A maker of welded steel frames, working in small batches, wants to take long seams away from hand welders. It needs a MIG/MAG welding station: a six-axis robot arm on a floor track, beside a one-axis positioner that turns the work. An operator clamps and unloads the work by hand while standing. The station runs two shifts in a shop with spatter and grinding dust. The control cabinet and welding source stand apart and are supplied by others.

Welding current must not pass through the bearings of arm or positioner. An axis that overruns at full speed must stop without breaking the arm.

| Need | Target or limit |
|---|---|
| Volume | 200 stations a year |
| Reach, arm's main axis to tool flange | 2,131 mm |
| Payload | 10 kg, centred 100 mm before the flange |
| Repeatability | ±0.1 mm |
| Axis speeds | first three 100°/s, last three 240°/s, at least |
| Arm's travel along the work | at least 850 mm, at 400 mm/s |
| Work with its fixture | 300 kg, centred within 150 mm of the turning axis |
| Turning the work | one full turn each way, at least 60°/s |
| Clamping points | M8 at 100 mm pitch, spread over at least 1,050 x 650 mm |
| Clamping height | 700 to 950 mm |
| Floor space, without the arm and its hoses | 3.0 x 2.2 m |
| Mass of the station | at most 1,200 kg |
| Welding current | 200 A continuous |
| Protection | IP54 at the wrist, IP40 on the rest of the arm |
| Tool face | ISO 9409-1-40-4-M6 |
| Wire spool | D300, 15 kg |
| Floor anchors | M16 |
| Motor supply | 230 V |

**Design reasoning**

**1. Let the arm stand opposite the seam**

The clamping frame is 1,260 x 830 mm, and the arm's main axis runs 955 mm from the turning axis. From a fixed pedestal at mid-frame the arm reaches every corner, but it meets the near corners at atan(630/540) = 49°. With 945 mm of travel that falls to atan(185/540) = 19°, so the torch keeps nearly the same posture along a seam. The frame's corner swings at 427 mm and passes the track guard with 263 mm to spare. ISO 13854 asks 500 mm for a body, so a fence must close that gap, and a light curtain must hold arm and frame still while the operator clamps; its distance has to be worked out.

The energy chain lies between the rails, which keeps the floor equipment to about 2.6 x 1.95 m.

**2. Hold the work at both ends**

A single overhung headstock would see about (3,000 + 870) N x 0.63 m = 2.4 kN m of tilt. A headstock and a tailstock share the weight instead, with a flange bearing at the tail.

The frame is 80 x 80 x 4 tube. Loaded at mid-span, each side tube sags about 1,935 x 1,260³ / (48 x 210,000 x 1.13 million) = 0.34 mm. Tube also keeps the mass down: the bed's tubes weigh about 63 kg, while a 40 mm plate of the bed's size would weigh 440 kg.

**3. Short upper arm, long forearm**

Stretched out, the links give 170 + 730 + √(1,227² + 100²) = 2,131 mm. The elbow carries two drives and the wire feeder, about 35 kg, so it belongs near the shoulder. With a forearm 225 mm shorter and an upper arm that much longer, the load on J2 would rise from about 860 to 970 N m, nearly all of the drive's 980.

The wrist motors sit in the fork, 115 and 185 mm behind the wrist, and drive by belts. They cost J3 about 24 N m. Behind the elbow they would need two shafts, one inside the other, through J4 and a metre of forearm.

**4. What each axis needs and gets**

| Axis | Needed at rest | Drive, rated / peak | Gearing |
|---|---|---|---|
| J1 | no gravity load | 620 / 1,850 N m | spur 23:98, hollow cycloidal 36.75:1 |
| J2 | about 860 N m | 980 / 2,700 | cycloidal 121:1 |
| J3 | about 300 N m | 460 / 1,380 | cycloidal 121:1 |
| J4 | 21 N m | 60 / 180 | belt 24:36, strain wave 50:1 |
| J5 | 21 N m | 24 / 51 | belt, strain wave 80:1 |
| J6 | about 2 N m, torch and holder | 20 / 44 | belt, mitre gears, strain wave 50:1 |
| Positioner | 3,000 x 0.15 + 35 = 485 N m | 600 / 1,500 | cycloidal 161:1 |
| Track | 442 kg x 1 m/s² = 442 N, to speed up | 2,800 / 8,000 N | planetary 20:1, rack |

J2's motor gives 9.55 x 121 x 0.85 = 982 N m. At J5 the flat gear sets the limit, not the motor. The reducers' own bearings carry the links; at the wrist a ball bearing on the far side of the fork helps. At J4 the reducer's bearing takes 580 N m of tilt continuously and 1,160 at a stop; forearm and payload ask 230 at rest and 850 at the drives' peak.

The upper arm's hollow beam has a 12 mm wall and sees about 5 MPa at mid-length with the arm stretched out at rest, and about 5 x 2,700 / 860 = 16 at J2's peak. I sized it for stiffness; fatigue at the cable slots is still to be worked out.

**5. Twist the wires inside the joints**

An outside loop round J1 would sweep 310° among hoses. J1 is therefore hollow, with a 48 mm bore. Its wires lie loose for 900 mm and twist 155 / 0.9 = 172° a metre. The wrist's harness passes J4's 22 mm bore and twists 180 / 1.01 = 178° a metre. The arm's own wires loop outside only at J2 and J3, in conduit. Welding current, gas and feeder control ride in the chain and rise to the feeder in one conduit.

**6. Stops that crush**

Urethane pushes back harder the further it goes, and throws the arm back. Aluminium honeycomb gives at an even force. J1 brings an estimated 380 J, so a 20 kN buffer crushes 380 / 20,000 = 19 mm of its 40. J2 has 20 kN buffers and J3 10 kN. The track brings only 95 J, which two urethane buffers share; their stroke and peak force I have yet to work out.

**7. Straight rails on a welded frame**

The 2 m frames are too long for our mill and stay as welded. The rail seats are separate bars of 960 mm, milled loose, set to 0.03 mm on jack screws and grouted. Columns and clamping frame stand on 2 mm shim packs, which line up the two spindles and bed the frame.

**8. A path for the current**

The work current leaves through the tail shaft, a silvered disc and a sprung brush: 200 A over 9.9 cm² is 20 A/cm². The brush sits in a phenolic holder, so it passes no current to the column itself. A phenolic disc and collared bushes part torch and flange; the feeder stands on acetal posts.

With bare joints, head reducer, bed and tail bearing would form a second path to the tail shaft. So 3 mm phenolic sheets part the frame from the head's ledge and cheek, and a 20 mm phenolic ring, thicker than the bearing's 12 mm spigot is long, parts the tail bearing from its column. Collared bushes sheathe the screws, which are set to only 20 kN each to spare the collars; at the head the drive's peak pulls 1,500 / 0.14 = 10,700 N on one. The collars' creep has to be tested.

**Making 200 a year**

- Base and turret: sand-cast iron, because no joint lifts them. Both are milled.
- Upper arm, elbow, forearm and wrist: sand-cast A356 with cores. Dies would not earn their keep at this volume, and milling from solid would waste most of the block. The upper arm's lugs have 1.5° draft, so that the pattern leaves the sand.
- Forearm: two castings of 499 and 496 mm, doweled together, so that each can stand upright on the mill.
- Frames: S235, sawn and laser cut, then welded. Carriage, cheeks and column bosses are faced after welding.
- Shafts, rings and flanges: turned. J1's gears and the track pinion: hobbed in 42CrMo4.
- Belt and elbow covers: printed in PA12.
- Insulating sheets: sawn from phenolic laminate and drilled.
- Bought: servos with brakes and absolute encoders, reducers, rails, rack, bearings, chain, feeder, torch and pendant.

**Assembly and service**

1. Shim the columns, fit both spindles with their insulation, lower the clamping frame onto its ledges.
2. Level the track, set seats and rails, run the carriage end to end, then grout.
3. Join turret, J1 reducer and base, and set them on the carriage's two pins.
4. Add J2, upper arm, elbow, forearm and wrist, then harnesses and covers.
5. Set each zero with a 4 mm gauge in paired holes.

The J4 motor leaves by an 86 x 108 mm window with the forearm in place. Belts tighten by shifting their motors. A crush buffer that has been hit is renewed.

**Check against the brief**

| Target | Verdict |
|---|---|
| Volume | processes suit 200 a year; not costed |
| Reach | met, 2,131 mm |
| Payload | met at rest; J5 uses 21 of 24 N m; its mean load in motion must be worked out |
| Repeatability, protection | to be tested |
| Two shifts, spatter, dust | not shown; life of reducers and twisted wires needs a sum, the printed covers a trial under spatter |
| Axis speeds | geared for 110°/s and 273°/s at the slowest; J4 and J5 to be tested |
| Travel | met, 945 mm at 470 mm/s |
| Work load | met, 485 of 600 N m |
| Turning | met, ±360° at 70°/s |
| Clamping points | met, M8 at 100 mm over 1,200 x 750 mm |
| Clamping height | met, 828 mm |
| Floor space | met by the floor equipment, about 2.6 x 1.95 m; fence and light curtain need more, still to be laid out; the buyer must say whether the limit covers them |
| Mass | planned at 980 kg; the pieces add up to about 1,070, still under 1,200 but without the missing stops, fence and light curtain; to be weighed |
| Current, insulation | brush sized for 200 A, to be tested; phenolic sheets at the head and a phenolic ring at the tail, with bushes round the screws, break the path through the positioner's bearings at both ends; disc, bushes and posts part the arm from the current, to be measured |
| Overrun | J1 and J3: buffers sized, to be tested; J2: buffers fitted, but they leave J4's bearing too little margin, see the weak spots; track: buffers fitted, force not yet known; J4 to J6: missed, they have software limits but no stops; each must get a buffered hard stop sized from the axis's energy, with one trailing dog at J4 and one at J6, where it must act at the half turn that the torch's cable allows; positioner: needs no stop, as no cable winds up and, with its axis 840 mm up, the frame's corner clears the 100 mm high deck by 840 - 427 - 100 = 313 mm; work that reaches further needs its own check |
| Tool face, spool, anchors, supply | met: four M6 on 40 mm, a case for the D300 spool, 17.5 mm holes for M16, 230 V motors |

Weak spots:

- J4's bearing sees about 1,100 of its 1,160 N m when J2 hits a buffer, too close for an estimate, and the drives' peak exceeds its continuous 580. Before release J2 needs a softer, longer buffer and gentler starts, or J4 a stronger bearing.
- At full speed J4's motor runs at 3,400 rpm and J5's at 4,000, above their rated 3,000. The brief's 240°/s takes 3,000 and 3,200; the torque left there must be checked on the motors' curves.
- The fitted torch limits J6 to half a turn and costs J5 about 12° at its upper end.
- The welding conduit bends to about 50 mm when the arm folds right back, tighter than usual. The controller stops J2 and J3 short of the fold that overbends its cable or hose, which costs some reach close in. I set that limit at creep speed, to the makers' smallest bends, before the arm first runs at full speed.
- The elbow casting may keep about 1 cm³ of porosity beside its service window; the mould needs a chill there, and the first castings an X-ray.

The model below still lacks the fence and light curtain, the stops of J4 to J6 and the relief of J4's bearing, and I won't release it without them.

design.py (build123d, millimetres) builds the pieces and their assembly, and ends with product, the parts list, where each made piece names the folder of its shop programs. Its other words: bodies: what moves as one, the first standing still; joins: how the copies of a body hold; joints: a tree, each at 0 in the pose drawn; stops: copies that meet at the end of a range; couples: gears, screws, belts and cables; cables: drawn only; order: each copy with the way it comes from, and how far; show: about six seconds of the product at work; stands: false if it is held, hung or bolted down; mounted: what a wall, door or bench holds; carries: the load of its use; yearly: how many are made in a year; spec: the ratings, loads, sizes and flows of such a product; drives: what moves each axis; tools: tool points with their payload; harnesses: wires and cables with their ends, holds and runs, cut to length; tolerances: datums, sizes and fits that matter, by piece. Part 1 of 7:

FILE: design.py
"""Welding station: a six-axis arm of 2131 mm reach on a floor track, and a one-axis positioner."""

import math
from bisect import bisect
from collections import namedtuple
from functools import cache
from itertools import accumulate

from build123d import *


# ---------------------------------------------------------------- standards
PITCH = {3: 0.5, 4: 0.7, 5: 0.8, 6: 1, 8: 1.25, 10: 1.5, 12: 1.75, 16: 2, 24: 3, 32: 1.5}
TAP_DRILL = {3: 2.5, 4: 3.3, 5: 4.2, 6: 5, 8: 6.8, 10: 8.5, 12: 10.2, 16: 14, 24: 21, 32: 30.5}
CLEAR = {3: 3.4, 4: 4.5, 5: 5.5, 6: 6.6, 8: 9, 10: 11, 12: 13.5, 16: 17.5}  # ISO 273 medium
HEAD = {3: 5.5, 4: 7, 5: 8.5, 6: 10, 8: 13, 10: 16, 12: 18, 16: 24}  # ISO 4762
HEX_KEY = {3: 2.5, 4: 3, 5: 4, 6: 5, 8: 6, 10: 8, 12: 10, 16: 14}
WASHER_M6, WASHER_M10, WASHER_M12 = (6.4, 12, 1.6), (10.5, 20, 2), (13, 24, 2.5)  # ISO 7089, 300 HV
NUT_M24, EARTH_WASHER, LUG_T = (36, 21.5), (4.3, 8, 1), 1  # ISO 4032; DIN 6798 A as pressed
BOND_WASHER, BOND_LUG_T = (6.4, 11, 1.2), 2  # DIN 6798 A as pressed; a lug for 10 mm2
SHIM_W, SHIM_T, SHIM_SLOT = 50, 2, 13  # slotted machine shims, size A; each pack is made up to suit
LOCATOR_D, LOCATOR_H, LOCATOR_SHANK, LOCATOR_LAND = 16, 22, (8, 12), 3.5  # DIN 6321, forms B and C
LEAD_IN = 0.5
EDGE_BREAK = 0.3  # on all cut edges that a hand meets; drawn on the large plates and sheets at the operator's side
PILOT_PLAY = 0.1  # comes off every spigot
JOURNAL_PRESS = 0.01  # journals k5, under bearings with C3 clearance
BEARING_SLIP, SMALL_JOURNAL_PRESS, HUB_SLIP = 0.01, 0.002, 0.01  # seats H7, journals j5; shafts h7 under keyed hubs
PIN_PRESS, PIN_SLIP = 0.02, 0.02  # reamed under the m6 pin, and over it
DOWEL_POSITION = 0.02  # zone of two dowel holes that stand far apart
ZERO_D = 4.1  # each axis has such a hole to either side of its joint; at its zero a 4 mm gauge pin enters both, at J4 to J6 a gauge fork
SQUEEZE, GROOVE = 0.25, 1.4  # of an O-ring's cord
Bolts = namedtuple("Bolts", "n pcd d start", defaults=(0,))

# ---------------------------------------------------------------- axes
SHOULDER_OUT, SHOULDER_UP = 170, 495
UPPER_ARM, ELBOW_OFFSET, FOREARM, WRIST = 730, 100, 1125, 102
ROBOT_X, TRACK_Y, BASE_Z = 280, 955, 370
SPINDLE_Z = 840
POSE = {"J1": 2.2, "J2": -29, "J3": 31.5, "J4": 0, "J5": 79.5, "J6": 0}  # from upright, forearm level; J2, J3 and J5 count forward and down
LIMITS = {"J1": (-155, 155), "J2": (-65, 90), "J3": (-110, 75), "J4": (-180, 180), "J5": (-115, 115), "J6": (-360, 360)}

# ---------------------------------------------------------------- bought drives: z runs from the output toward the motor's tail
Servo = namedtuple("Servo", "frame flange body cap cap_d pilot bolts shaft shaft_l sockets")
SERVO_130 = Servo(130, 12, 138, 45, 92, 110, Bolts(4, 145, 8, 45), 22, 55, (113, 160))
SERVO_110 = Servo(110, 12, 145, 40, 80, 95, Bolts(4, 130, 8, 45), 22, 55, (70, 105))
SERVO_400W = Servo(60, 8, 108, 22, 54, 50, Bolts(4, 70, 4, 45), 14, 23, (42, 42))  # ordered with a short shaft
SERVO_200W = SERVO_400W._replace(body=80)
KEY = {10: (3, 6.2), 14: (5, 9), 22: (6, 13.5), 25: (8, 15.5)}  # DIN 6885: width, and its top from the axis
FLAT, SMALL_KEY_L = 0.5, 10  # depth of a flat for a set screw; length of the 3 x 3 keys
ROUND_SOCKET, TERMINAL_H, TERMINAL_W, TWIN_TERMINAL_W = 18, 10, 18, 30
Reducer = namedtuple("Reducer", "od flange head pilot length out_d case_bolts out_bolts in_d in_end")
RV_100C = Reducer(250, (33, 55), 33, 212, 70, 190, Bolts(14, 233, 10), Bolts(9, 150, 12), 94, 85)
RV_125N = Reducer(221, (5, 55), 30, 180, 80, 160, Bolts(16, 200, 10, 11.25), Bolts(12, 120, 12, 15), 36, 115)
RV_60N = Reducer(183, (5, 27), 14, 140, 68, 128, Bolts(12, 167, 8, 15), Bolts(9, 96, 10), 36, 95)
# Its bearing takes 580 N m of tilt without end and twice that at a stop; forearm and payload ask 230, 850 at the drives' peak and 1100 on a buffer
WAVE_32 = Reducer(142, (9, 19), 9, 116, 42, 96, Bolts(12, 132, 5, 15), Bolts(12, 80, 5), 38, 62)
WAVE_20 = Reducer(90, (13, 21), 21, 72, 23, 62, Bolts(8, 81, 4, 22.5), Bolts(8, 30, 5), 10, 44)
WAVE_17 = Reducer(79, (18, 28), 18, 62, 40, 52, Bolts(8, 71, 3, 22.5), Bolts(4, 38, 5, 45), 10, 76)  # ordered with its output tapped to suit the tool flange
RECESS, SMALL_RECESS = 3, 2  # how deep an output sits in the link that it turns
POT_D, POT_FLANGE, POT_FLOOR, POT_END = 150, 8, 80, 105  # motor pot of the 60N
POT_PLUGS = Bolts(2, 125, 6, 90)
MODULE, BACKLASH, J1_BACKLASH = 2, 0.12, 0.04  # comes off each gear's teeth; J1's pair leaves 0.05 at full reach
J1_TEETH, J1_PINION_TEETH, J1_GEAR_W, J1_GEAR_BORE, J1_GEAR_BOLTS = 98, 23, 18, 66, Bolts(6, 80, 6)
J1_PINION_L, J1_PINION_W, J1_PINION_HUB, J1_PINION_SEAT = 114, 22, 39, 45
QUILL_D, QUILL_FLANGE, QUILL_PRESS, BEARING_6908 = 76, (-18, -5.2), 0.04, (40, 62, 12)  # bears the J1 pinion next to its teeth
J1_MOTOR_ANGLE = 110
J1_MOTOR_OUT = MODULE * (J1_TEETH + J1_PINION_TEETH) / 2
J1_TUBE_D, J1_TUBE_BORE, J1_TUBE_Z, J1_SEAL_D, J1_SEAL_W, J1_SEAL_Z = 55, 48, (70, 374), 70, 8, 353
BELT_PITCH, BELT_W, BELT_T, PULLEY_W, SMALL_PULLEY, LARGE_PULLEY = 5, 9, 1.7, 15, 24, 36  # HTD 5M
J4_CENTRES, J5_CENTRES, J6_CENTRES = 74.4, 115, 185  # belts of 300, 350 and 490
MITRE_MODULE, MITRE_TEETH, MITRE_BACK, MITRE_SCREW, MITRE_SHIM = 1.5, 20, 29, 23, (10, 16, 0.5)  # the shim, DIN 988, sets the backlash

# ---------------------------------------------------------------- the arm: X forward, Y along J2 toward the motors, Z up
DRAFT, CLAMP_HOLE = 1.5, 8.5  # clamp holes take the screws of the mill's plate
BASE_W, BASE_T, BASE_H, BASE_BOLT, BASE_CEILING = 400, 26, 160, 170, 128
BELL = [(182, BASE_T - 4), (150, 80), (133, BASE_H)]  # radius, height
BELL_ROOM = [(171, -5), (128, 66), (115, BASE_CEILING)]
SUMP_D, SUMP_H, SUMP_PORTS = 124, 3, Bolts(3, 112, 8, 100)  # J1's grease sinks through three ports of the reducer's output into this sump
WELL_D, WELL_R, DRAIN_Z = 14, 52, 143  # the sump's lowest point, and the drilling from it to the drain plug
BOX_X, BOX_W, BOX_H, BOX_WINDOW = -240, 244, 158, (202, 38, 134)  # socket box; its window: width, from, to
PANEL_W, PANEL_H, PANEL_T, PANEL_Z = 228, 124, 4, 86
ROOF_Z, ROOF_SCREW_X, ROOF_GRIP = 136, -146, 15  # earth bar and trunk bracket hang under the socket box's roof
EARTH_BAR, EARTH_BAR_Y, EARTH_WAYS, EARTH_PITCH = (10, 76, 12), 62, 10, 6
BRACKET_X, BRACKET_W, BRACKET_T, TRUNK_LOW = -98, 40, 4, 66
BOARD_W, BOARD_H, BOARD_T, BOARD_AT, BOARD_HOLE, BOARD_STAND, CELL_X = 52, 90, 1.6, (69, 0), (22, 41), 8, -12
BATTERY_COVER_W, BATTERY_COVER_H = 66, 116  # the board comes out on its own cover while the cabinet feeds the encoders
SOCKET_X, SOCKET_H, SOCKET_SCREW, SOCKET_LEVERS = (-74, 2), 24, 41.5, 57  # size 10 B, 83 x 32
DRUM_R, DRUM_Z, DECK_Z, DECK_STOCK = 136, 212, 365, 6.5
GEARCASE_X, GEARCASE_Y, GEARCASE_Z, TURRET_WALL = (-122, 48), (-52, 192), 220, 19
SPOOL_WALL = 24  # the spool plate's threads end blind in it, short of J1's grease
EAR_R, EAR_Y, EAR_BOSS, EAR_ROOT = 126, (-32, 38), (232, 184), (80, 296, 54)  # root: x, z, radius
ARM_ROWS = [(-98, -182, -100, -103, 103, (3, 4), 0), (15, -190, -100, -103, 103, (3, 6), 0), (110, -207, -116, -90, 90, (3, 8), 0), (200, -218, -130, -77, 77, (2.8, 8), 0),
            (300, -223, -142, -69, 69, (2.6, 8), 0), (410, -221, -147, -63, 63, (2.6, 8), 0), (520, -212, -144, -61, 61, (2.6, 8), 0), (620, -195, -134, -64, 64, (2.8, 8), 0),
            (715, -168, -124, -72, 72, (3, 6), 0), (798, -156, -123, -72, 72, (3, 4), 0)]
ARM_WALL = 12
Hub = namedtuple("Hub", "x r face shoulder back back_r pocket floor cap cap_y cap_bolts")
SHOULDER_HUB = Hub(0, 110, -84, -140, -186, 91, 148, -116, 170, -181, Bolts(3, 159, 4, 60))
ELBOW_HUB = Hub(UPPER_ARM, 88, -117, -138, -158, 74, 119, -137, 138, -153, Bolts(3, 129, 4))
CAP_T = 2
ARM_SLOTS, ARM_SLOT = (168, 572), (84, 34)  # cable slots in the outer face
ARM_CLIP_SEATS = [(104, -204), (636, -189.5)]
ELBOW_ROWS = [(-85, -125, 122, -97, 186, (2.6, 2.3), 40), (-46, -141, 131, -102, 214, (2.7, 2.3), 40), (0, -149, 135, -105, 225, (2.7, 2.3), 40), (48, -141, 131, -102, 214, (2.7, 2.3), 40),
              (92, -127, 120, -99, 186, (2.6, 2.3), 40), (125, -112, 108, -96, 152, (2.5, 2.3), 40)]  # along Y; across is -X
ELBOW_FACE, ELBOW_RIM = ELBOW_ROWS[0][0], ELBOW_ROWS[-1][0]
ELBOW_TOP, NOSE_X, ELBOW_WALL, ELBOW_FLANGE, NOSE_BACK = 243, 160, 10, 17, 122
HUMP_ROWS = [(110, -60, 146, -80, 80, 3, 0), (180, -50, 143, -78, 78, 3, 0), (222, -22, 139, -61, 61, 3.5, 0), (ELBOW_TOP + 6, -3, 136, -47, 47, 4, 0)]  # along Z; across is X
NOSE = [(83, 70), (82, 125), (77, NOSE_X)]  # radius about J4, x
HATCH_X, HATCH_W, ELBOW_GLAND = (52, 104), 70, (-46, 148)
SERVICE_X, SERVICE_Z, SERVICE_WINDOW, SERVICE_RIM = -136, 126, (86, 108, 8), 13  # the J4 motor and its belt leave by a window in the elbow's back: width, height, corner
COVER_ROWS = [ELBOW_ROWS[-1], (160, -104, 92, -94, 136, (2.5, 2.4), 30), (196, -92, 70, -88, 110, (2.5, 2.5), 18)]
COVER_SCREWS_AT, COVER_FOOT = [(102, 62), (73, -58), (-69, -58), (-98, 62), (2, 143)], 6
COVER_WELL, COVER_BOSS, COVER_WELL_TURNS = 12, 19, (0, -45, -135, 180, 90)  # each screw's well is open to the side, square to the skin
RING_D, RING_X, RING_BOLTS, RING_DOWELS, RING_SPIGOT = 150, (161, 186), Bolts(6, 132, 6, 30), Bolts(2, 126, 6), 106
J4_TUBE_D, J4_TUBE_BORE, J4_TUBE_L, J4_COLLAR = 26, 22, 92, (33, 3)
HANGER_GAP, HANGER_BACK, GUIDE_PIN = 3, 60, (5, 30)
ROOT_X, ROOT_GRIP, FLUTE_W, FLUTE_L = RING_X[1] - FOREARM, 18, 20, 130  # the forearm is built about the wrist centre
FLUTE_FLOOR = RING_BOLTS.pcd / 2 - 6
FOREARM_LINE = [(75, ROOT_X + 14), (66.5, -880), (57, -790), (49, -660), (45.5, -520), (45, -400)]  # radius, x
FOREARM_BORE = [(50, ROOT_X), (49.5, -860), (48, -790), (41.5, -660), (38.5, -520), (38, -400)]
BAND_LINE, BAND_ANGLE = [(64.5, -880), (59.5, -790), (51.5, -660), (48, -520), (47.5, -330)], 20  # a raised band runs along each side, from between two flutes to the neck
JOINT_X = -440  # fork and extension are cast apart, each short enough to stand upright on the mill
JOINT_HOLE, JOINT_GRIP, JOINT_WALL, JOINT_SEAT = 48, 16, 24, (74, 2)  # their flanges lie inside; the screws' seat: diameter, depth
JOINT_BOLTS, JOINT_DOWELS, DOWEL_L, JOINT_DOWEL_IN = Bolts(8, 62, 6, 22.5), Bolts(2, 62, 6), 24, 14
NECK_ROWS = [(-430, -43, 43, -43, 43, 2, 0), (-370, -47.5, 47.5, -46, 46, 2.1, 0), (-300, -57, 57, -49, 49, 2.6, 0), (-240, -68, 68, -52, 52, 3.4, 0), (-185, -71, 71, -53, 53, 4, 0)]
NECK_ROOM = [(JOINT_X + JOINT_WALL + 4, -36, 36, -36, 36, 2, 0), (-370, -40, 40, -39, 39, 2.1, 0), (-300, -47, 47, -42, 42, 2.6, 0), (-240, -47, 47, -44, 44, 3.4, 0), (-185, -47, 47, -44, 44, 3.4, 0)]
FORK_R, FORK_L, FORK_Y, FORK_GAP, FORK_THROAT = 56, 195, 75, 42, -74
BELT_ROOM_R, BELT_FLOOR, MOTOR_ROOM_Y = 49, 60, 50
MOTOR_WINDOW, MOTOR_NOTCH = (68, 64), (35, 43)
MOTOR_PLATE, MOTOR_PLATE_SCREW = (62, 90, 4), (22, 39)
SIDE_COVER_H, SIDE_COVER_WALL, SIDE_COVER_FOOT = 13, 2.5, 9
SIDE_SCREWS_AT = [(x, z) for x in (-12, -100, -188) for z in (-52.5, 52.5)]
WRIST_R, WRIST_Y, WRIST_NOSE_R, WRIST_NOSE_X = 55, 41, 40, 62
WRIST_ROOM, WRIST_CORE, NOSE_CORE = (76, 23), 30, 44
BEARING_6812, BEARING_6900 = (60, 78, 10), (10, 22, 6)
CROSS_SEAL = (10, 19, 7)  # keeps the mitre gears' grease out of the belt's room; DIN 3760
TRUNNION_SPIGOT, TRUNNION_Z, TRUNNION_LIP, TRUNNION_BOLTS = 40, (-12, 16), 3, Bolts(6, 51, 4)
PULLEY_OUT = BELT_FLOOR + SERVO_200W.shaft_l
FLANGE_D, FLANGE_T, FLANGE_RECESS, FLANGE_BOLTS = 58, 12, 25, Bolts(4, 40, 6)  # ISO 9409-1-40-4-M6
FLANGE_WELL = 9.6  # for the heads of the flange's M5 screws
Buffer = namedtuple("Buffer", "d length stud stud_l kn", defaults=(0,))  # kn: the even force at which a crush buffer gives
# The loaded arm brings 380, 430 and 110 J from full speed; with its weight behind it, it crushes 19, 30 and 15 mm. A buffer that has been hit is renewed
J1_BUFFER, J2_BUFFER, J3_BUFFER = Buffer(50, 40, 10, 16, 20), Buffer(50, 60, 10, 16, 20), Buffer(40, 30, 8, 20, 10)
OVERRUN = 2  # degrees past a limit at which a buffer is met
DOG_X, DOG_W, DOG_Z, J1_STOP_R, WEDGE_X, WEDGE_Z = (143, 207), 34, (163, 225), 175, (-226, -158), (153, 214)  # a dog let into the turret meets a wedge let into the base
J2_LUG_X, J2_LUG_Y, J2_LUG_FRONT, J2_LUG_REAR = (118, 178), -36, 30, 35  # the shoulder's lug; its flanks lie level under and over the axis at the two stops
J2_STOP_X, J2_STOP_Y, J2_POST_D, J2_POST_Z = (-145, 150), -65, 50, 368
J3_LUG_R, J3_LUG_W, J3_STOP_R, J3_STOP_Y, J3_POST_D, J3_POST_Z, J3_POST_GRIP = (95, 139), 44, 117, -108, 44, (-4, 43), 26
MOTOR_CORD, WRIST_CORD, NOSE_CORD = 2, 1.5, 1  # O-rings
J1_ZERO_R, J2_ZERO_R, J3_ZERO_R = 172, 140, 99
SHELF_T, SHELF_POST, SHELF_POSTS_AT, SHELF_EDGE = 6, 48, [(-105, 28), (-105, -36)], -74  # cable shelf on the turret; it ends short of J1's grease plugs
CONDUIT_D, TRUNK_D, BRANCH_D = 28, 22, 16
TRUNK_TOP, TRUNK_BEND, TRUNK_FREE = 508, 62, 900  # from its clip in the base to this height the trunk's wires lie loose, in a coil and up J1: 172 degrees a metre at most
TRUNK_GUARD_D, TRUNK_GUARD_Z, BUSH_L, FUNNEL_D, FUNNEL_L = 54, J1_TUBE_Z[1] + 1, 14, 66, 10

# ---------------------------------------------------------------- welding equipment
LID_X, LID_W, LID_T, FEEDER_PLATE_T, INSULATOR_H = (0, 134), 90, 20, 10, 16
FEEDER_X, FEEDER_W, FEEDER_H, FEEDER_Y, FEEDER_EAR = (-108, 147), 184, 232, 8, 4
TORCH_SOCKET, WIRE_INLET, SUPPLY_INLET = (46, 92), (46, 92), (-25, 45)  # y, z on the feeder's ends
SUPPLY_D, SUPPLY_OUT = 42, 48  # the angled inlet that the welding hose hangs from
SPOOL_AT, SPOOL_D, SPOOL_Y, SPOOL_PLATE_T, SPOOL_BOLTS = (-140, 475), 316, (250, 392), 8, Bolts(3, 46, 8, 90)
ADAPTER_D, ADAPTER_H, ADAPTER_GRIP, ADAPTER_SCALLOP, TORCH_DOWEL = 56, 24, 16, 18, (5, 16)  # heights over the tool flange
DISC_D, DISC_BORE, DISC_T, DISC_SPIGOT = 58, 12, 10, 4  # with four collared bushes, the disc insulates the torch's holder from the arm
SCREW_BUSH, BUSH_COLLAR, BUSH_END, BUSH_HOLE = (6.2, 8), (14, 3), 4, 8.2  # each bush reaches down into the disc
TORCH_OFFSET, TORCH_D, TORCH_ARM_T, TORCH_POST, TORCH_SEAT = 140, 38, 20, 16, 32
CLAMP_X, CLAMP_H, CLAMP_W, CLAMP_BACK, CLAMP_SCREW = 109, 30, 70, 36, 27
NECK_PATH = [(263, 0), (338, 0), (402, -45), (452, -80)]  # along J6 from the flange, and off the torch's axis; the nozzle is the last leg
BOOT_START, BOOT_R, BOOT_TURN, BOOT_WAY = 54, 120, 30, 200  # the ribbed boot leads the cable off in an arc: where, radius, degrees, toward

# ---------------------------------------------------------------- positioner
FOOT, FOOT_OUT = (120, 200, 15), 80
BED_L, BED_W, TUBE, TUBE_WALL = 2000, 700, 80, 4
DECK_T, PAD_W, PAD_T = 5, 310, 15  # the pads of bed and frame stay as welded; a pack of shims at each screw lines up the spindles and beds the frame
SOLE_L, SOLE_T, SOLE_BOLT = 430, 18, (128, 190)
COLUMN_X, COLUMN_W, COLUMN_D, COLUMN_WALL, COLUMN_R, COLUMN_CAP_T = 845, 200, 300, 8, 12, 6
TAIL_TOP, HEAD_TOP = 965, 955
BED_TOP = FOOT[2] + TUBE
COLUMN_Z = BED_TOP + PAD_T + SHIM_T + SOLE_T
COLUMN_IN, COLUMN_OUT = COLUMN_X - COLUMN_W / 2, COLUMN_X + COLUMN_W / 2
HEAD_WINDOW, OUTLET_Z = (180, 130), 195
HOOD, HOOD_T, HOOD_Z, HOOD_LIP = (270, 286, 118), 1.5, 780, 22
FRAME_L, FRAME_W, FRAME_X, FRAME_Z, STRIP_W, STRIP_T, STRIP_PITCH = 1260, 830, 54.5, 740, 76, 8, 100
STITCH_PITCH, STITCH_GAP = 150, (110, 3)  # the strips stand back between their stitch welds: length, depth
FRAME_PAD, FRAME_BOLT = (60, 280, 15), 70
CHEEK_W, CHEEK_T, CHEEK_UP, LEDGE_T = 184, 25, 90, 18
LEDGE_Z = FRAME_Z - FRAME_PAD[2] - SHIM_T - LEDGE_T
CHEEK_X = (FRAME_X - FRAME_L / 2 - 0.5, FRAME_X + FRAME_L / 2 + 0.5)
BOSS_D, BOSS_T, TAIL_HOLE = 220, 22, 70
# Sheets on the head's ledge and cheek, a ring behind the tail bearing and bushes round the screws keep the welding current out of the bearings
INSULATION_T, INSULATION_LIP, INSULATION_LOW, TAIL_RING_T, LEDGE_HOLE = 3, 5, -108, 20, 16  # low: the cheek sheet's foot, from the spindle
FRAME_BUSH, BEARING_BUSH, BIG_COLLAR, BEARING_WASHER = (12.4, 14.4), (16.4, 18.4), (27, 2), (17, 24, 1.5)
HEAD_BOSS_D = 200  # let into the head column's wall
TAIL_D, TAIL_SPIGOT, TAIL_L, TAIL_BOLTS, TAIL_LUG, TAIL_PILOT = 60, 50, 296, Bolts(4, 160, 16, 45), 36, (135, 12)  # UCFC212
HOLDER_D, HOLDER_L, HOLDER_FLANGE, HOLDER_BOLTS = 50, 58, 10, Bolts(3, 70, 6, 90)  # return brush
BRUSH_D, BRUSH_L, BRUSH_STEM, BRUSH_STEM_L, BRUSH_SPRING = 36, 13, 18, 56, (2.5, 24, 40, 50)  # spring: wire, outside, fitted, free
BRUSH_PIN, BRUSH_PIN_Z, BRUSH_WINDOW = (4, 16), -7, 11  # keeps the brush from turning, and leaves it 3.5 each way
BRUSH_PAD_T, SLIP_D, SLIP_T, SLIP_BOLTS, RETURN_D = 12, 58, 8, Bolts(3, 47, 4), 16  # copper-graphite on silvered copper, 20 A/cm2 at 200 A

# ---------------------------------------------------------------- track
TRACK_X, TRACK_L, TRACK_W, TRACK_TUBE, TRACK_WALL = -185, 2000, 530, 100, 5
TRACK_LIFT, TRACK_FOOT, TRACK_FOOT_PITCH = 68, (100, 700, 20), 750
LEVELLER_D, LEVELLER_Y, ANCHOR_PLATE = 24, 305, (200, 80, 15)  # in the feet's holes; they level the track and are anchored to the floor
TRACK_TOP = TRACK_LIFT + TRACK_FOOT[2] + TRACK_TUBE
# The seats are milled loose, and rail and rack are pushed against the rib between them. Each pair is set straight and level to 0.03 on jack screws
# over a sole that is welded to the bed; the carriage draws the far pair parallel, and then the gap is poured with grout.
SEAT_W, SEAT_T, SEAT_Y, SEAT_RIB, SEAT_SOLE_T, GROUT_T = 70, 12, 195, 3, 8, 2
SEAT_ROWS, SEAT_SCREW_PITCH, SEAT_JACK_PITCH, SEAT_GRIP, SEAT_HOLE, SEAT_WELL = (-27, 12), 220, 420, 7, 7.5, 11.5  # the holes leave 0.75 each way
SEAT_L = 960  # two to a rail, for the mill's travel
RAIL_Z = TRACK_TOP + SEAT_SOLE_T + GROUT_T + SEAT_T
RAIL_Y, RAIL_L, RAIL_W, RAIL_H, RAIL_PITCH, RAIL_HOLES = 203, 1900, 23, 22, 60, 32  # HGR25
RAIL_HOLE, RAIL_WELL, RAIL_SUNK = 7, 11, 9  # HGR25's holes for M6
RUNNER, RUNNER_SCREW, RUNNER_THREAD, RUNNER_X = (84, 48, 40), 17.5, 8, (-350, 395)  # HGH25CA
PINION_X, PINION_Y, PINION_TEETH, PINION_HUB, RACK_W = -170, -123, 30, (48, 38), 24
RACK_GAPS, RACK_SCREW_Y, RACK_PITCH = range(-134, 53), -167, 120
CARRIAGE_X, CARRIAGE_W, CARRIAGE_T, PLINTH_W, PLINTH_T, PLINTH_EYE = (-410, 545), 460, 20, 500, 23, 225
RUNNER_SEAT = (112, 3)  # length and depth; milled after welding, as is the plinth's top
BEAM, BEAM_X, BEAM_Y, SHORT_BEAM_X = (40, 80, 5), (-400, 520), (-33, 155), (-55, 520)  # box tubes along the carriage; the short one ends at the drive
CARRIAGE_Z = RAIL_Z + RUNNER[2] - RUNNER_SEAT[1]
CARRIAGE_TOP = CARRIAGE_Z + CARRIAGE_T
GEARBOX_H, GEARBOX_PILOT, GEARBOX_NOSE, GEARBOX_SHAFT = 150, 80, 20, 25
# The gearbox stands on a slide. A draw screw and two jack screws shift it 1.5 each way to set the mesh, and four screws clamp it from above.
SLIDE, SLIDE_SCREW, SLIDE_WAY = (200, 122, 12), (82, 36), 1.5
MESH_BLOCK, MESH_GAP = (80, 20, 15), 4
PINION_DROP = CARRIAGE_TOP + SLIDE[2] - RAIL_Z
GUARD_H, GUARD_W, GUARD_T, GUARD_SCREW_Z, POST, POST_PITCH = 150, 60, 2, (22, 52), (40, 142, 25), 646
END_STOP = (TRACK_W - 2 * (GUARD_T + POST[2] + SEAT_Y), 90, 20)  # welded to the bed and to the guard's end post
TRACK_BUFFER = Buffer(40, 30, 8, 20)  # two take the 95 J of the carriage and its motor's rotor
TRAVEL = (TRACK_X - TRACK_L / 2 + END_STOP[2] + TRACK_BUFFER.length - CARRIAGE_X[0], TRACK_X + TRACK_L / 2 - END_STOP[2] - TRACK_BUFFER.length - CARRIAGE_X[1])
CHAIN_Y, CHAIN_W, CHAIN_H, CHAIN_R, CHAIN_BEND, CHAIN_ENDS, CHAIN_LINK = TRACK_Y + 65, 120, 48, 180, -950, (-490, -330), 62
TRAY_W, TRAY_H, TRAY_T, COMB_L, COMB_SCREW, COMB_GRIP, COMB_PITCH = 150, 32, 5, 30, 54, 40, 580
TRAY_X = (CHAIN_BEND + (TRAVEL[0] - 65) / 2, TRACK_X + TRACK_L / 2)  # the chain's bend travels half as far as the carriage, and stays on the tray
CHAIN_CABLES = {"Track encoder": (-45, 6.5), "Arm encoders": (-32, 15), "Track power": (-17, 9.5), "Arm power": (1, 22), "Carriage earth": (18, 6), "Welding supply": (35, 23)}  # place across the chain, diameter
CHAIN_Z = TRACK_TOP + TRAY_T + CHAIN_H / 2
TOWER_X, TOWER_W, TOWER_T, TOWER_REACH, TOWER_FOOT = -250, 130, 8, 100, 62
TOWER_H = CHAIN_Z + 2 * CHAIN_R - CHAIN_H / 2 - CARRIAGE_TOP
HOSE_D, HOSE_POST_X, HOSE_POST_W, HOSE_POST_OUT, HOSE_POST_H = 35, 120, 60, 290, 270  # holds the welding hose off the floor and outside the spool's swing

# ---------------------------------------------------------------- places and features

UP, DOWN = (Align.CENTER, Align.CENTER, Align.MIN), (Align.CENTER, Align.CENTER, Align.MAX)
X, Y, Z = Vector(1, 0, 0), Vector(0, 1, 0), Vector(0, 0, 1)
FLIP, HALF_TURN = Rot(180, 0, 0), Rot(0, 0, 180)
ALONG_Y, ALONG_Z = Plane((0, 0, 0), Y, Z), Plane((0, 0, 0), Z, Y)


def at(origin, z=Z, x=None):
    """A place whose z points the given way."""
    return Location(Plane(origin, x or (Y if abs(Vector(z).X) > 0.9 else X), z))


def point(frame, p=(0, 0, 0)):
    return (frame * Pos(*p)).position


def way(frame, v):
    return point(frame, v) - frame.position


def z_of(frame):
    return way(frame, Z)


def up(places, by):
    return [p * Pos(0, 0, by) for p in places]


def on(frame, places):
    return [frame * p for p in places]


def ring(bolts, frame=Location(), z=0, flip=False):
    """The places of a bolt circle about the frame's z."""
    turns = [math.radians(bolts.start + 360 * k / bolts.n) for k in range(bolts.n)]
    return [frame * Pos(bolts.pcd / 2 * math.cos(a), bolts.pcd / 2 * math.sin(a), z) * (FLIP if flip else Location()) for a in turns]


def grid(xs, ys, z=0):
    return [Pos(x, y, z) for x in xs for y in ys]


def both(v):
    return (-v, v)


def spaced(count, pitch, middle=0):
    return [middle + (k - (count - 1) / 2) * pitch for k in range(count)]


def polar(r, angle):
    return r * math.cos(math.radians(angle)), r * math.sin(math.radians(angle))


def holes(places, d, depth):
    """Holes that go in against each place's z."""
    with Locations(*places):
        Cylinder(d / 2, depth, align=DOWN, mode=Mode.SUBTRACT)


def tapped(places, d, depth):
    """Blind threads, drilled three pitches deeper."""
    holes(places, d, depth)
    holes(places, TAP_DRILL[d], depth + 3 * PITCH[d])


def counterbored(seats, d, grip, sunk):
    """Clearance holes for cap screws whose heads bear at the seats."""
    holes(seats, CLEAR[d], grip)
    holes(up(seats, sunk), HEAD[d] + (2 if d > 8 else 1), sunk)


def seat(place, d, depth):
    """A bore with its lead-in."""
    r = d / 2
    turned([(0, 0), (r + LEAD_IN, 0), (r, -LEAD_IN), (r, -depth), (0, -depth)], place, Mode.SUBTRACT)


def reamed(places, d, depth):
    """Blind holes for pressed pins, with the drill's point."""
    r, drill = (d - PIN_PRESS) / 2, (d - 0.25) / 2
    floor = [(drill, -depth), (drill, -depth - 1), (0, -depth - 1 - 0.6 * drill)] if d > 13 else [(0, -depth - 0.3 * d)]
    for place in places:
        turned([(0, 0), (r, 0), (r, -depth), *floor], place, Mode.SUBTRACT)


def step_d(d, cord):
    return d + 2 * GROOVE * cord


def ring_step(place, d, cord):
    """The step for an O-ring that a flange presses."""
    holes([place], step_d(d, cord), (1 - SQUEEZE) * cord)


def sealed_seat(place, d, depth, cord):
    step = (1 - SQUEEZE) * cord
    ring_step(place, d, cord)
    seat(place * Pos(0, 0, -step), d, depth - step)


def rod(d, z0, z1, place=Location(), mode=Mode.ADD):
    with Locations(place * Pos(0, 0, z0)):
        Cylinder(d / 2, z1 - z0, align=UP, mode=mode)


def block(xs, ys, zs, r=0, mode=Mode.ADD, place=Location()):
    """A block between the given faces, its upright edges rounded by r."""
    with BuildSketch(mode=Mode.PRIVATE) as plan:
        with Locations((sum(xs) / 2, sum(ys) / 2)):
            RectangleRounded(xs[1] - xs[0], ys[1] - ys[0], r) if r else Rectangle(xs[1] - xs[0], ys[1] - ys[0])
    extrude(place * Pos(0, 0, zs[0]) * plan.sketch, zs[1] - zs[0], mode=mode)


def outline(points):
    """A face through the corners (x, y), or (x, y, radius) where they are rounded."""
    if sum(a[0] * b[1] - b[0] * a[1] for a, b in zip(points, [*points[1:], points[0]])) < 0:
        points = points[::-1]
    with BuildSketch(mode=Mode.PRIVATE) as plan:
        Polygon(*[p[:2] for p in points], align=None)
        for x, y, r in (p for p in points if len(p) == 3):
            fillet(plan.vertices().sort_by_distance((x, y, 0))[0], r)
    return plan.sketch


def stadium(x0, x1, r):
    with BuildSketch(mode=Mode.PRIVATE) as plan:
        with Locations(((x0 + x1) / 2, 0)):
            SlotCenterToCenter(x1 - x0, 2 * r)
    return plan.sketch


def turned(profile, place=Location(), mode=Mode.ADD):
    """Revolves the corners (radius, z) about the place's z."""
    revolve(place * (Plane.XZ * outline(profile)), Axis(place), mode=mode)


def flared(curve, corners, place=Location(), mode=Mode.ADD):
    """Revolves a smooth curve of (radius, z), closed through the corners."""
    with BuildSketch(Plane.XZ, mode=Mode.PRIVATE) as half:
        with BuildLine():
            ThreePointArc(*curve) if len(curve) == 3 else Spline(*curve)
            Polyline(curve[-1], *corners, curve[0])
        make_face()
    revolve(place * half.sketch, Axis(place), mode=mode)


def drafted(side_view, ys, edge=0):
    """Draws a side view (x, z) out from the parting Y = 0 to both faces, with draft and rounded edges."""
    with BuildPart(mode=Mode.PRIVATE) as lump:
        for y in ys:
            extrude(Plane.XZ * side_view if y < 0 else Plane.XZ.reverse() * mirror(side_view, Plane.XZ, mode=Mode.PRIVATE), abs(y), taper=DRAFT)
        if edge:
            fillet([*lump.edges().group_by(Axis.Y)[0], *lump.edges().group_by(Axis.Y)[-1]], edge)
    return lump.part


def lug(plan, zs, edge=3):
    """Draws a plan (x, y) out from the parting Z = 0 to both faces, with draft and rounded edges."""
    with BuildPart(mode=Mode.PRIVATE) as lump:
        for z in zs:
            extrude(plan if z > 0 else FLIP * mirror(plan, Plane.XZ, mode=Mode.PRIVATE), abs(z), taper=DRAFT)
        if edge:
            fillet([*lump.edges().group_by(Axis.Z)[0], *lump.edges().group_by(Axis.Z)[-1]], edge)
    return lump.part


def folded(line, t):
    """The section of a sheet along a middle line with square bends, their inner radius 1.25 x t."""
    ways = [(Vector(b) - Vector(a)).normalized() for a, b in zip(line, line[1:])]
    sides = {1: [], -1: []}
    for k, point in enumerate(line):
        before, after = ways[max(k - 1, 0)], ways[min(k, len(ways) - 1)]
        turn = round(before.cross(after).Z)
        for side, corners in sides.items():
            p = Vector(point) + Z.cross(before + after if turn else before) * side * t / 2
            corners.append((p.X, p.Y, t * (1.25 if turn == side else 2.25)) if turn else (p.X, p.Y))
    return outline(sides[1] + sides[-1][::-1])


# ---------------------------------------------------------------- lofted bodies

def cross_section(x, y0, y1, z0, z1, n, mid, slope, across):
    """The outline across X at x, widest at height mid. n: 2 an ellipse, 6 nearly square, as (above, below), or with across as (y0 side, y1 side). slope: the draft."""
    y, half, edges = (y0 + y1) / 2, (y1 - y0) / 2, []
    for high, fullness in zip((z1 - mid, z0 - mid), n):
        lean, fine = min(slope * abs(high), 0.6 * half), []
        for k in range(401):
            c, s = polar(1, k * 180 / 400)
            power = 2 / (n[c > 0] if across else fullness)
            rise = abs(s) ** power if 0 < k < 400 else 0
            fine.append(Vector(x, y + (half - lean * rise) * math.copysign(abs(c) ** power, c), mid + high * rise))
        run = [0, *accumulate((b - a).length for a, b in zip(fine, fine[1:]))]
        spots = [(bisect(run, s := run[-1] * k / 12) - 1, s) for k in range(1, 12)]
        points = [fine[0], *(fine[i] + (fine[i + 1] - fine[i]) * ((s - run[i]) / (run[i + 1] - run[i])) for i, s in spots), fine[-1]]
        ways = [Vector(0, -lean, way * high).normalized() * (run[-1] / 12) for way in (1, -1)]
        edges.append(Edge.make_spline(points, ways, parameters=list(range(13)), scale=False))
    return Wire(edges)


def closing(row, depth, how):
    """Rows that close an end over depth: a "dome", or "flat" with an edge of that radius."""
    x, y0, y1, z0, z1, n, mid = row
    y, rows = (y0 + y1) / 2, []
    for f in (0.12, 0.2, 0.3, 0.4, 0.5, 0.6, 0.7, 0.8, 0.87, 0.93, 0.97, 0.99, 1):
        size, edge = (f, 0) if how == "dome" else (1, abs(depth) * (1 - f))
        rows.append((x + depth * (1 - math.sqrt(1 - f * f)), y + (y0 - y) * size + edge, y + (y1 - y) * size - edge, mid + (z0 - mid) * size + edge, mid + (z1 - mid) * size - edge, n, mid))
    return rows


def even(rows):
    """Rows at even steps, on curves that pass through the given ones and never overshoot them."""
    flat = [(*r[:5], *(r[5] if isinstance(r[5], tuple) else (r[5], r[5])), r[6]) for r in rows]
    steps = [math.hypot(b[0] - a[0], max(abs(v - u) for u, v in zip(a[1:5], b[1:5]))) for a, b in zip(flat, flat[1:])]
    rates = [[(v - u) / h for u, v in zip(a, b)] for a, b, h in zip(flat, flat[1:], steps)]
    slopes = [rates[0], *([2 * p * q / (p + q) if p * q > 0 else 0 for p, q in zip(a, b)] for a, b in zip(rates, rates[1:])), rates[-1]]
    out, count = [], min(max(round(sum(steps) / 20), 16), 40)
    for i in range(count):
        s, k = i * sum(steps) / (count - 1), 0
        while k < len(steps) - 1 and s > steps[k]:
            s, k = s - steps[k], k + 1
        t, h = s / steps[k], steps[k]
        r = [(1 + 2 * t) * (1 - t) ** 2 * a + t * (1 - t) ** 2 * h * p + t * t * (3 - 2 * t) * b + t * t * (t - 1) * h * q for a, b, p, q in zip(flat[k], flat[k + 1], slopes[k], slopes[k + 1])]
        out.append((*r[:5], (r[5], r[6]), r[7]))
    return out


def body(rows, start=None, end=None, draft=DRAFT, across=False, plane=Plane.XY):
    """A smooth solid along the plane's X through rows (x, y0, y1, z0, z1, n, mid); start and end close it: (depth, "dome" or "flat")."""
    rows = even([*(closing(rows[0], *start) if start else rows[:1]), *rows[1:-1], *(closing(rows[-1], -end[0], end[1])[::-1] if end else rows[-1:])])
    near = [(rows[max(k - 1, 0)], rows[min(k + 1, len(rows) - 1)]) for k in range(len(rows))]
    steep = [min(math.hypot(1, max(abs(b[1] - a[1]), abs(b[2] - a[2])) / (b[0] - a[0])), 4) for a, b in near]
    return Solid.make_loft([plane * cross_section(*r, math.tan(math.radians(draft)) * s, across) for r, s in zip(rows, steep)])


def inset(rows, wall):
    """The rows of the room behind a wall."""
    near = [(rows[max(k - 1, 0)], rows[min(k + 1, len(rows) - 1)]) for k in range(len(rows))]
    return [(r[0], *(r[i] + wall * math.hypot(1, (b[i] - a[i]) / (b[0] - a[0])) * (1 if i % 2 else -1) for i in range(1, 5)), *r[5:]) for r, (a, b) in zip(rows, near)]


def shifted(row, x):
    return (x, *row[1:])


# ---------------------------------------------------------------- where things sit

def about_y(x=0, z=0, y=0):
    return at((x, y, z), Y)


def stop_turns(joint, beyond=0):
    return LIMITS[joint][0] - OVERRUN - beyond, LIMITS[joint][1] + OVERRUN + beyond


def in_step(place, cord):
    return place * Pos(0, 0, (SQUEEZE - 1) * cord / 2)


def radial(r, z):
    """A set screw's place, its top r from the axis."""
    return at((r, 0, z), X)


ABOUT_X, J4_AXIS = at((0, 0, 0), X), at((0, 0, ELBOW_OFFSET), X)
SIDE_VIEW = Location(Plane.XZ)

# The links' frames
BASE = Pos(ROBOT_X, TRACK_Y, BASE_Z) * Rot(0, 0, -90)
TURRET = BASE * Rot(0, 0, POSE["J1"])
ARM = TURRET * Pos(SHOULDER_OUT, 0, SHOULDER_UP) * Rot(0, POSE["J2"] - 90, 0)
ELBOW = ARM * Pos(UPPER_ARM, 0, 0) * Rot(0, 90 + POSE["J3"], 0)
FORK = ELBOW * Pos(FOREARM, 0, ELBOW_OFFSET) * Rot(POSE["J4"], 0, 0)
HAND = FORK * Rot(0, POSE["J5"], 0)
TOOL = HAND * Pos(WRIST, 0, 0) * Rot(POSE["J6"], 0, 0)
TRACK = Pos(0, TRACK_Y, 0)

# On the base
J1_UNIT = Pos(0, 0, BASE_H - RECESS)
J1_OUT_SCREWS = ring(RV_100C.out_bolts, z=BASE_CEILING + 2, flip=True)
BASE_SCREWS = grid(both(BASE_BOLT), both(BASE_BOLT), BASE_T - 2)
BASE_PINS = grid(both(130), both(180), BASE_T)
LOCATORS = [at((100 * side, -180 * side, 0), Z, (100, -180, 0)) for side in both(1)]  # a round pin, and one that is relieved along the line between them
SUMP = J1_UNIT * Pos(0, 0, -SUMP_H) * Rot(0, 0, SUMP_PORTS.start)
DRAIN = Rot(0, 0, SUMP_PORTS.start) * radial(BELL[2][0] + 3, DRAIN_Z)
BASE_EARTH = Pos(-100, -180, BASE_T)
EARTH_BAR_AT = Pos(ROOF_SCREW_X, EARTH_BAR_Y, ROOF_Z - EARTH_BAR[2])
EARTH_BAR_HOLES, EARTH_BAR_WAYS = grid([0], both(EARTH_BAR[1] / 2 - 5), EARTH_BAR[2]), [p * FLIP for p in grid([0], spaced(EARTH_WAYS, EARTH_PITCH))]
EARTH_BAR_SCREWS = on(EARTH_BAR_AT, up(EARTH_BAR_HOLES, ROOF_GRIP))
BRACKET_SCREWS, BASE_CLIP = grid([ROOF_SCREW_X], both(11), ROOF_Z + ROOF_GRIP), at((BRACKET_X, 0, TRUNK_LOW), -X, -Y)
BASE_ZERO, WEDGE_SCREWS = Pos(-J1_ZERO_R, 0, WEDGE_Z[1]), grid([WEDGE_X[0] + 16], both(12.5), WEDGE_Z[0] + 33)
PANEL = at((BOX_X, 0, PANEL_Z), -X, -Y)
PANEL_SCREWS = grid(both(PANEL_W / 2 - 6), both(42), PANEL_T)
SOCKETS = [Pos(x, 0, PANEL_T) * Rot(0, 0, 90) for x in SOCKET_X]
SOCKET_SCREWS = [s * p for s in SOCKETS for p in grid(both(SOCKET_SCREW), both(16))]
PANEL_EARTH = Pos(sum(SOCKET_X) / 2, 30) * FLIP
BATTERY_COVER, BATTERY_SCREWS = Pos(*BOARD_AT, PANEL_T), grid([0], both(BATTERY_COVER_H / 2 - 5), PANEL_T)
BOARD_POSTS = on(FLIP, grid(both(BOARD_HOLE[0]), both(BOARD_HOLE[1])))

# On the turret
J1_MOTOR = Pos(*polar(J1_MOTOR_OUT, J1_MOTOR_ANGLE), DECK_Z) * HALF_TURN
J1_ROTOR = J1_MOTOR * Rot(0, 0, J1_MOTOR_ANGLE)
J1_INPUT = J1_UNIT * Rot(0, 0, J1_MOTOR_ANGLE + 180 / J1_TEETH)
J1_GEAR = J1_INPUT * Pos(0, 0, RV_100C.in_end)
J1_PINION = J1_ROTOR * Pos(0, 0, J1_PINION_SEAT - SERVO_130.shaft_l - J1_PINION_L)
PINION_BEARING = J1_PINION * Pos(0, 0, J1_PINION_W)
J1_STOPS = [at((J1_STOP_R, side * DOG_W / 2, DOG_Z[0] + J1_BUFFER.d / 2), Y * side) for side in both(1)]
DOG_SCREWS = [p * FLIP for p in grid(spaced(2, 36, J1_STOP_R), [0], DOG_Z[1] - 32)]
J2_UNIT = about_y(SHOULDER_OUT, SHOULDER_UP, SHOULDER_HUB.face - RECESS)
J2_MOTOR = at((SHOULDER_OUT, EAR_Y[1], SHOULDER_UP), Y, -Z)
J2_STOPS = [Pos(SHOULDER_OUT + x, J2_STOP_Y, SHOULDER_UP + z - J2_BUFFER.length) for x, z in zip(J2_STOP_X, (J2_LUG_REAR, -J2_LUG_FRONT - round(polar(J2_LUG_X[1], OVERRUN)[1])))]
J2_POST = Pos(SHOULDER_OUT + J2_STOP_X[0], J2_STOP_Y, J2_POST_Z)
TURRET_ZEROS = [Pos(-J1_ZERO_R, 0, DRUM_Z + 22), at((SHOULDER_OUT, 2, SHOULDER_UP + J2_ZERO_R), Y)]
J1_PLUGS = grid([-62], both(30), DECK_Z + DECK_STOCK)
J2_PLUGS = ring(Bolts(2, 152, 8), J2_MOTOR)
SHELF_POSTS = [Pos(x, y, DECK_Z) for x, y in SHELF_POSTS_AT]
SHELF = Pos(0, 0, DECK_Z + SHELF_POST)
LOOP_CLIP = Pos(-150, -120, SHELF_T) * Rot(0, 0, -50)
TRUNK_MAST = Pos(0, TRUNK_D / 2 + 2 + SHELF_T, 0) * SIDE_VIEW
MAST_CLIP = Pos(-TRUNK_BEND, TRUNK_TOP + TRUNK_BEND, SHELF_T) * HALF_TURN
TRUNK_CLIPS = [BASE * BASE_CLIP, TURRET * TRUNK_MAST * MAST_CLIP]
SPOOL_PLATE = Pos(0, GEARCASE_Y[1] + SPOOL_PLATE_T, 0) * SIDE_VIEW
SPOOL_PLATE_SCREWS = [p * FLIP for p in grid((-92, -32), (252, 304))]
BRANCH_CLIP = Pos(0, 290, 0) * FLIP
SPOOL = Pos(*SPOOL_AT, 0) * FLIP
SPOOL_HUB = Pos(0, 0, SPOOL_Y[1] - GEARCASE_Y[1] - SPOOL_PLATE_T - 20)

# On the upper arm
HUB_UNITS = {hub: about_y(hub.x, 0, hub.face - RECESS) for hub in (SHOULDER_HUB, ELBOW_HUB)}
J2_OUT_SCREWS = ring(RV_125N.out_bolts, about_y(), SHOULDER_HUB.floor + 2, True)

J3_OUT_SCREWS = ring(RV_60N.out_bolts, about_y(UPPER_ARM), ELBOW_HUB.floor + 2, True)
HUB_CAPS = {hub: at((hub.x, hub.cap_y, 0), -Y) for hub in HUB_UNITS}
HUB_PLUGS = [at((hub.x, hub.floor, z), -Y) for hub in HUB_UNITS for z in both(hub.pocket // 4)]
J3_STOPS = [at((UPPER_ARM - J3_STOP_R, J3_STOP_Y, side * J3_LUG_W / 2), Z * side) for side in both(1)]
ARM_ZEROS = [about_y(J2_ZERO_R, 0, J2_LUG_Y), about_y(UPPER_ARM + J3_ZERO_R, 0, ELBOW_HUB.face)]
ARM_CLIPS = [at((x, y, 0), -Y) for x, y in ARM_CLIP_SEATS]
ARM_EARTH = ARM_CLIPS[0] * Pos(0, -26, 0)

# On the elbow
J3_UNIT = at((0, ELBOW_HUB.face - RECESS, 0), Y, Z)
J3_REACH = Vector(J3_STOP_R, J3_LUG_W / 2 + J3_BUFFER.length + J3_POST_D / 2)  # from the axis to a post that a buffer meets
J3_POSTS = [Rot(0, -a, 0) * at((0, ELBOW_FACE, -J3_REACH.length), -Y) for a in stop_turns("J3", J3_REACH.get_angle(X))]
NOSE_ZERO, ELBOW_ZERO = at((NOSE_X - 20, NOSE[0][0], ELBOW_OFFSET), Y), at((0, ELBOW_FACE, J3_ZERO_R), -Y)
SERVICE = at((SERVICE_X, 0, SERVICE_Z), -X)
SERVICE_SCREWS = [*grid(both((SERVICE_WINDOW[0] + SERVICE_RIM) / 2), both(30)), *grid([0], both((SERVICE_WINDOW[1] + SERVICE_RIM) / 2))]
POT_MOTOR = Pos(0, 0, POT_END)
J3_MOTOR = J3_UNIT * POT_MOTOR * Rot(0, 0, -90)
ELBOW_TIE_BAR = about_y(-25, 140, ELBOW_RIM)
GLAND = at((ELBOW_GLAND[0], ELBOW_FACE, ELBOW_GLAND[1]), -Y)
J4_UNIT = at((RING_X[0] + SMALL_RECESS, 0, ELBOW_OFFSET), -X, Z)
J4_PULLEY = J4_UNIT * Pos(0, 0, WAVE_32.in_end - PULLEY_W)
J4_MOTOR = at((J4_PULLEY.position.X - SERVO_400W.shaft_l, 0, ELBOW_OFFSET + J4_CENTRES), -X, Y)
MOTOR_PULLEY = Pos(0, 0, -SERVO_400W.shaft_l)
RING = J4_AXIS * Pos(0, 0, RING_X[0])
RING_T = RING_X[1] - RING_X[0]
RING_ZERO = radial(RING_D / 2, RING_T / 2)
HANGER_SCREWS, JACK_SCREWS, GUIDE_PINS = grid([74], both(13), ELBOW_TOP), grid(spaced(2, 18, 74), [0], ELBOW_TOP), grid([74], both(24), ELBOW_TOP)
LID_SCREWS, TABLE_SCREWS = grid((16, 119), both(27), ELBOW_TOP), grid((38, 102), both(36), ELBOW_TOP)
COVER_SCREWS = [about_y(x, z, ELBOW_RIM) for x, z in COVER_SCREWS_AT]
FEEDER = Pos(0, FEEDER_Y, ELBOW_TOP + LID_T + FEEDER_PLATE_T + INSULATOR_H)
SUPPLY_SPOUT = at((FEEDER_X[0] - SUPPLY_OUT, *SUPPLY_INLET), -Z)
LINK_SPOUTS = [at((x, -FEEDER_W / 2 - 22, z), -Y) for x, z in ((70, 160), (40, 90))]
FEEDER_FEET = grid((-80, 123), both(FEEDER_W / 2 + 8))

# On the forearm
ROOT_SCREWS = ring(RING_BOLTS, ABOUT_X, ROOT_X + ROOT_GRIP)
JOINT = at((JOINT_X, 0, 0), -X)
JOINT_SCREWS = ring(JOINT_BOLTS, JOINT, JOINT_GRIP)
FLUTE_TURNS = [360 * k / RING_BOLTS.n for k in range(RING_BOLTS.n)]
SIDES = [Location(), FLIP]  # the J5 side, the J6 side
J5_UNIT = about_y(y=WRIST_Y - SMALL_RECESS)
WRIST_MOTORS = [side * at((-centres, BELT_FLOOR, 0), -Y, Z) for side, centres in zip(SIDES, (J5_CENTRES, J6_CENTRES))]
PLATE_SCREWS = [p * FLIP for p in grid(both(MOTOR_PLATE_SCREW[1]), both(MOTOR_PLATE_SCREW[0]))]
SIDE_COVERS = [side * about_y(y=FORK_Y) for side in SIDES]
SIDE_SCREWS = [Pos(x, y, 0) for x, y in SIDE_SCREWS_AT]
TIE_BAR = at((-236, -BELT_FLOOR, 16), -Y)
FORK_PLUGS = [Rot(0, -a, 0) * at((FORK_R, (BELT_FLOOR + FORK_Y) / 2, 0), X) for a in (5, 32)]
FORK_ZERO = Pos(0, FORK_GAP + 5, FORK_R)

# On the wrist and the flange
TRUNNION = at((0, -WRIST_Y, 0), -Y)
FAR_BEARING = TRUNNION * Pos(0, 0, TRUNNION_Z[1] - TRUNNION_LIP - BEARING_6812[2])
CROSS_BEARINGS = [TRUNNION * Pos(0, 0, z) for z in (TRUNNION_Z[0], TRUNNION_Z[1] - BEARING_6900[2])]
CROSS_SEAL_AT = Pos(0, 0, TRUNNION_Z[0] + BEARING_6900[2] + CROSS_SEAL[2])
CROSS_SHAFT = at((0, 0, 0), -Y) * Rot(0, 0, 180 / MITRE_TEETH)
OUTER_PULLEY = Pos(0, 0, PULLEY_OUT - PULLEY_W)
J6_UNIT = at((WRIST - FLANGE_T, 0, 0), -X, -Y)
WRIST_NOSE = J6_UNIT * Pos(0, 0, WAVE_17.flange[1]) * FLIP
J6_MITRE = at((0, 0, 0), X, -Y)
WRIST_PLUGS = [side * Pos(0, 0, WRIST_R) for side in SIDES]  # grease goes in at one while the other lets air and old grease out
WRIST_ZEROS = [Pos(0, WRIST_Y - 6, WRIST_R), Pos(WRIST_NOSE_X - 5, 0, WRIST_NOSE_R)]
WRIST_PORT_DEPTH, WRIST_PORT_THREAD, WRIST_ZERO_DEPTH = 20, 8, 5
J5_OUT_SEAT = at((0, WRIST_ROOM[1] + 1, 0), -Y)
SMALL_KEY = at((KEY[10][1] - KEY[10][0], 0, 0), X, Z)
CROSS_KEYS = [Pos(0, 0, z) * SMALL_KEY for z in (MITRE_SCREW - 1, PULLEY_OUT - PULLEY_W / 2)]
INPUT_KEYS = {u: Pos(0, 0, u.in_end - 8) * SMALL_KEY for u in (WAVE_20, WAVE_17)}
MITRE_SET_SCREW = radial(KEY[10][1] + 6, MITRE_SCREW)
FLANGE_DOWEL, FLANGE_SCREWS = Pos(*polar(FLANGE_BOLTS.pcd / 2, 45), -6), ring(WAVE_17.out_bolts, z=-6)[1:]
TORCH = Pos(0, 0, TORCH_OFFSET) * ABOUT_X
CLAMP = TORCH * Pos(0, 0, CLAMP_X)
CLAMP_SCREWS = [at((x, 16, CLAMP_H / 2), Y) for x in both(CLAMP_SCREW)]
SADDLE_SEAT = at((0, -CLAMP_BACK, CLAMP_H / 2), -Y)
SADDLE_SCREWS, SADDLE_DOWELS = on(SADDLE_SEAT, grid(both(5), [0])), on(SADDLE_SEAT, grid([0], both(9.5)))
BOOT_SPOUT, SENSOR_SPOUT = at((0, 28, 82), (0, 0.5, 0.87)), at((0, 32, 202), (0, 0.5, 0.87))
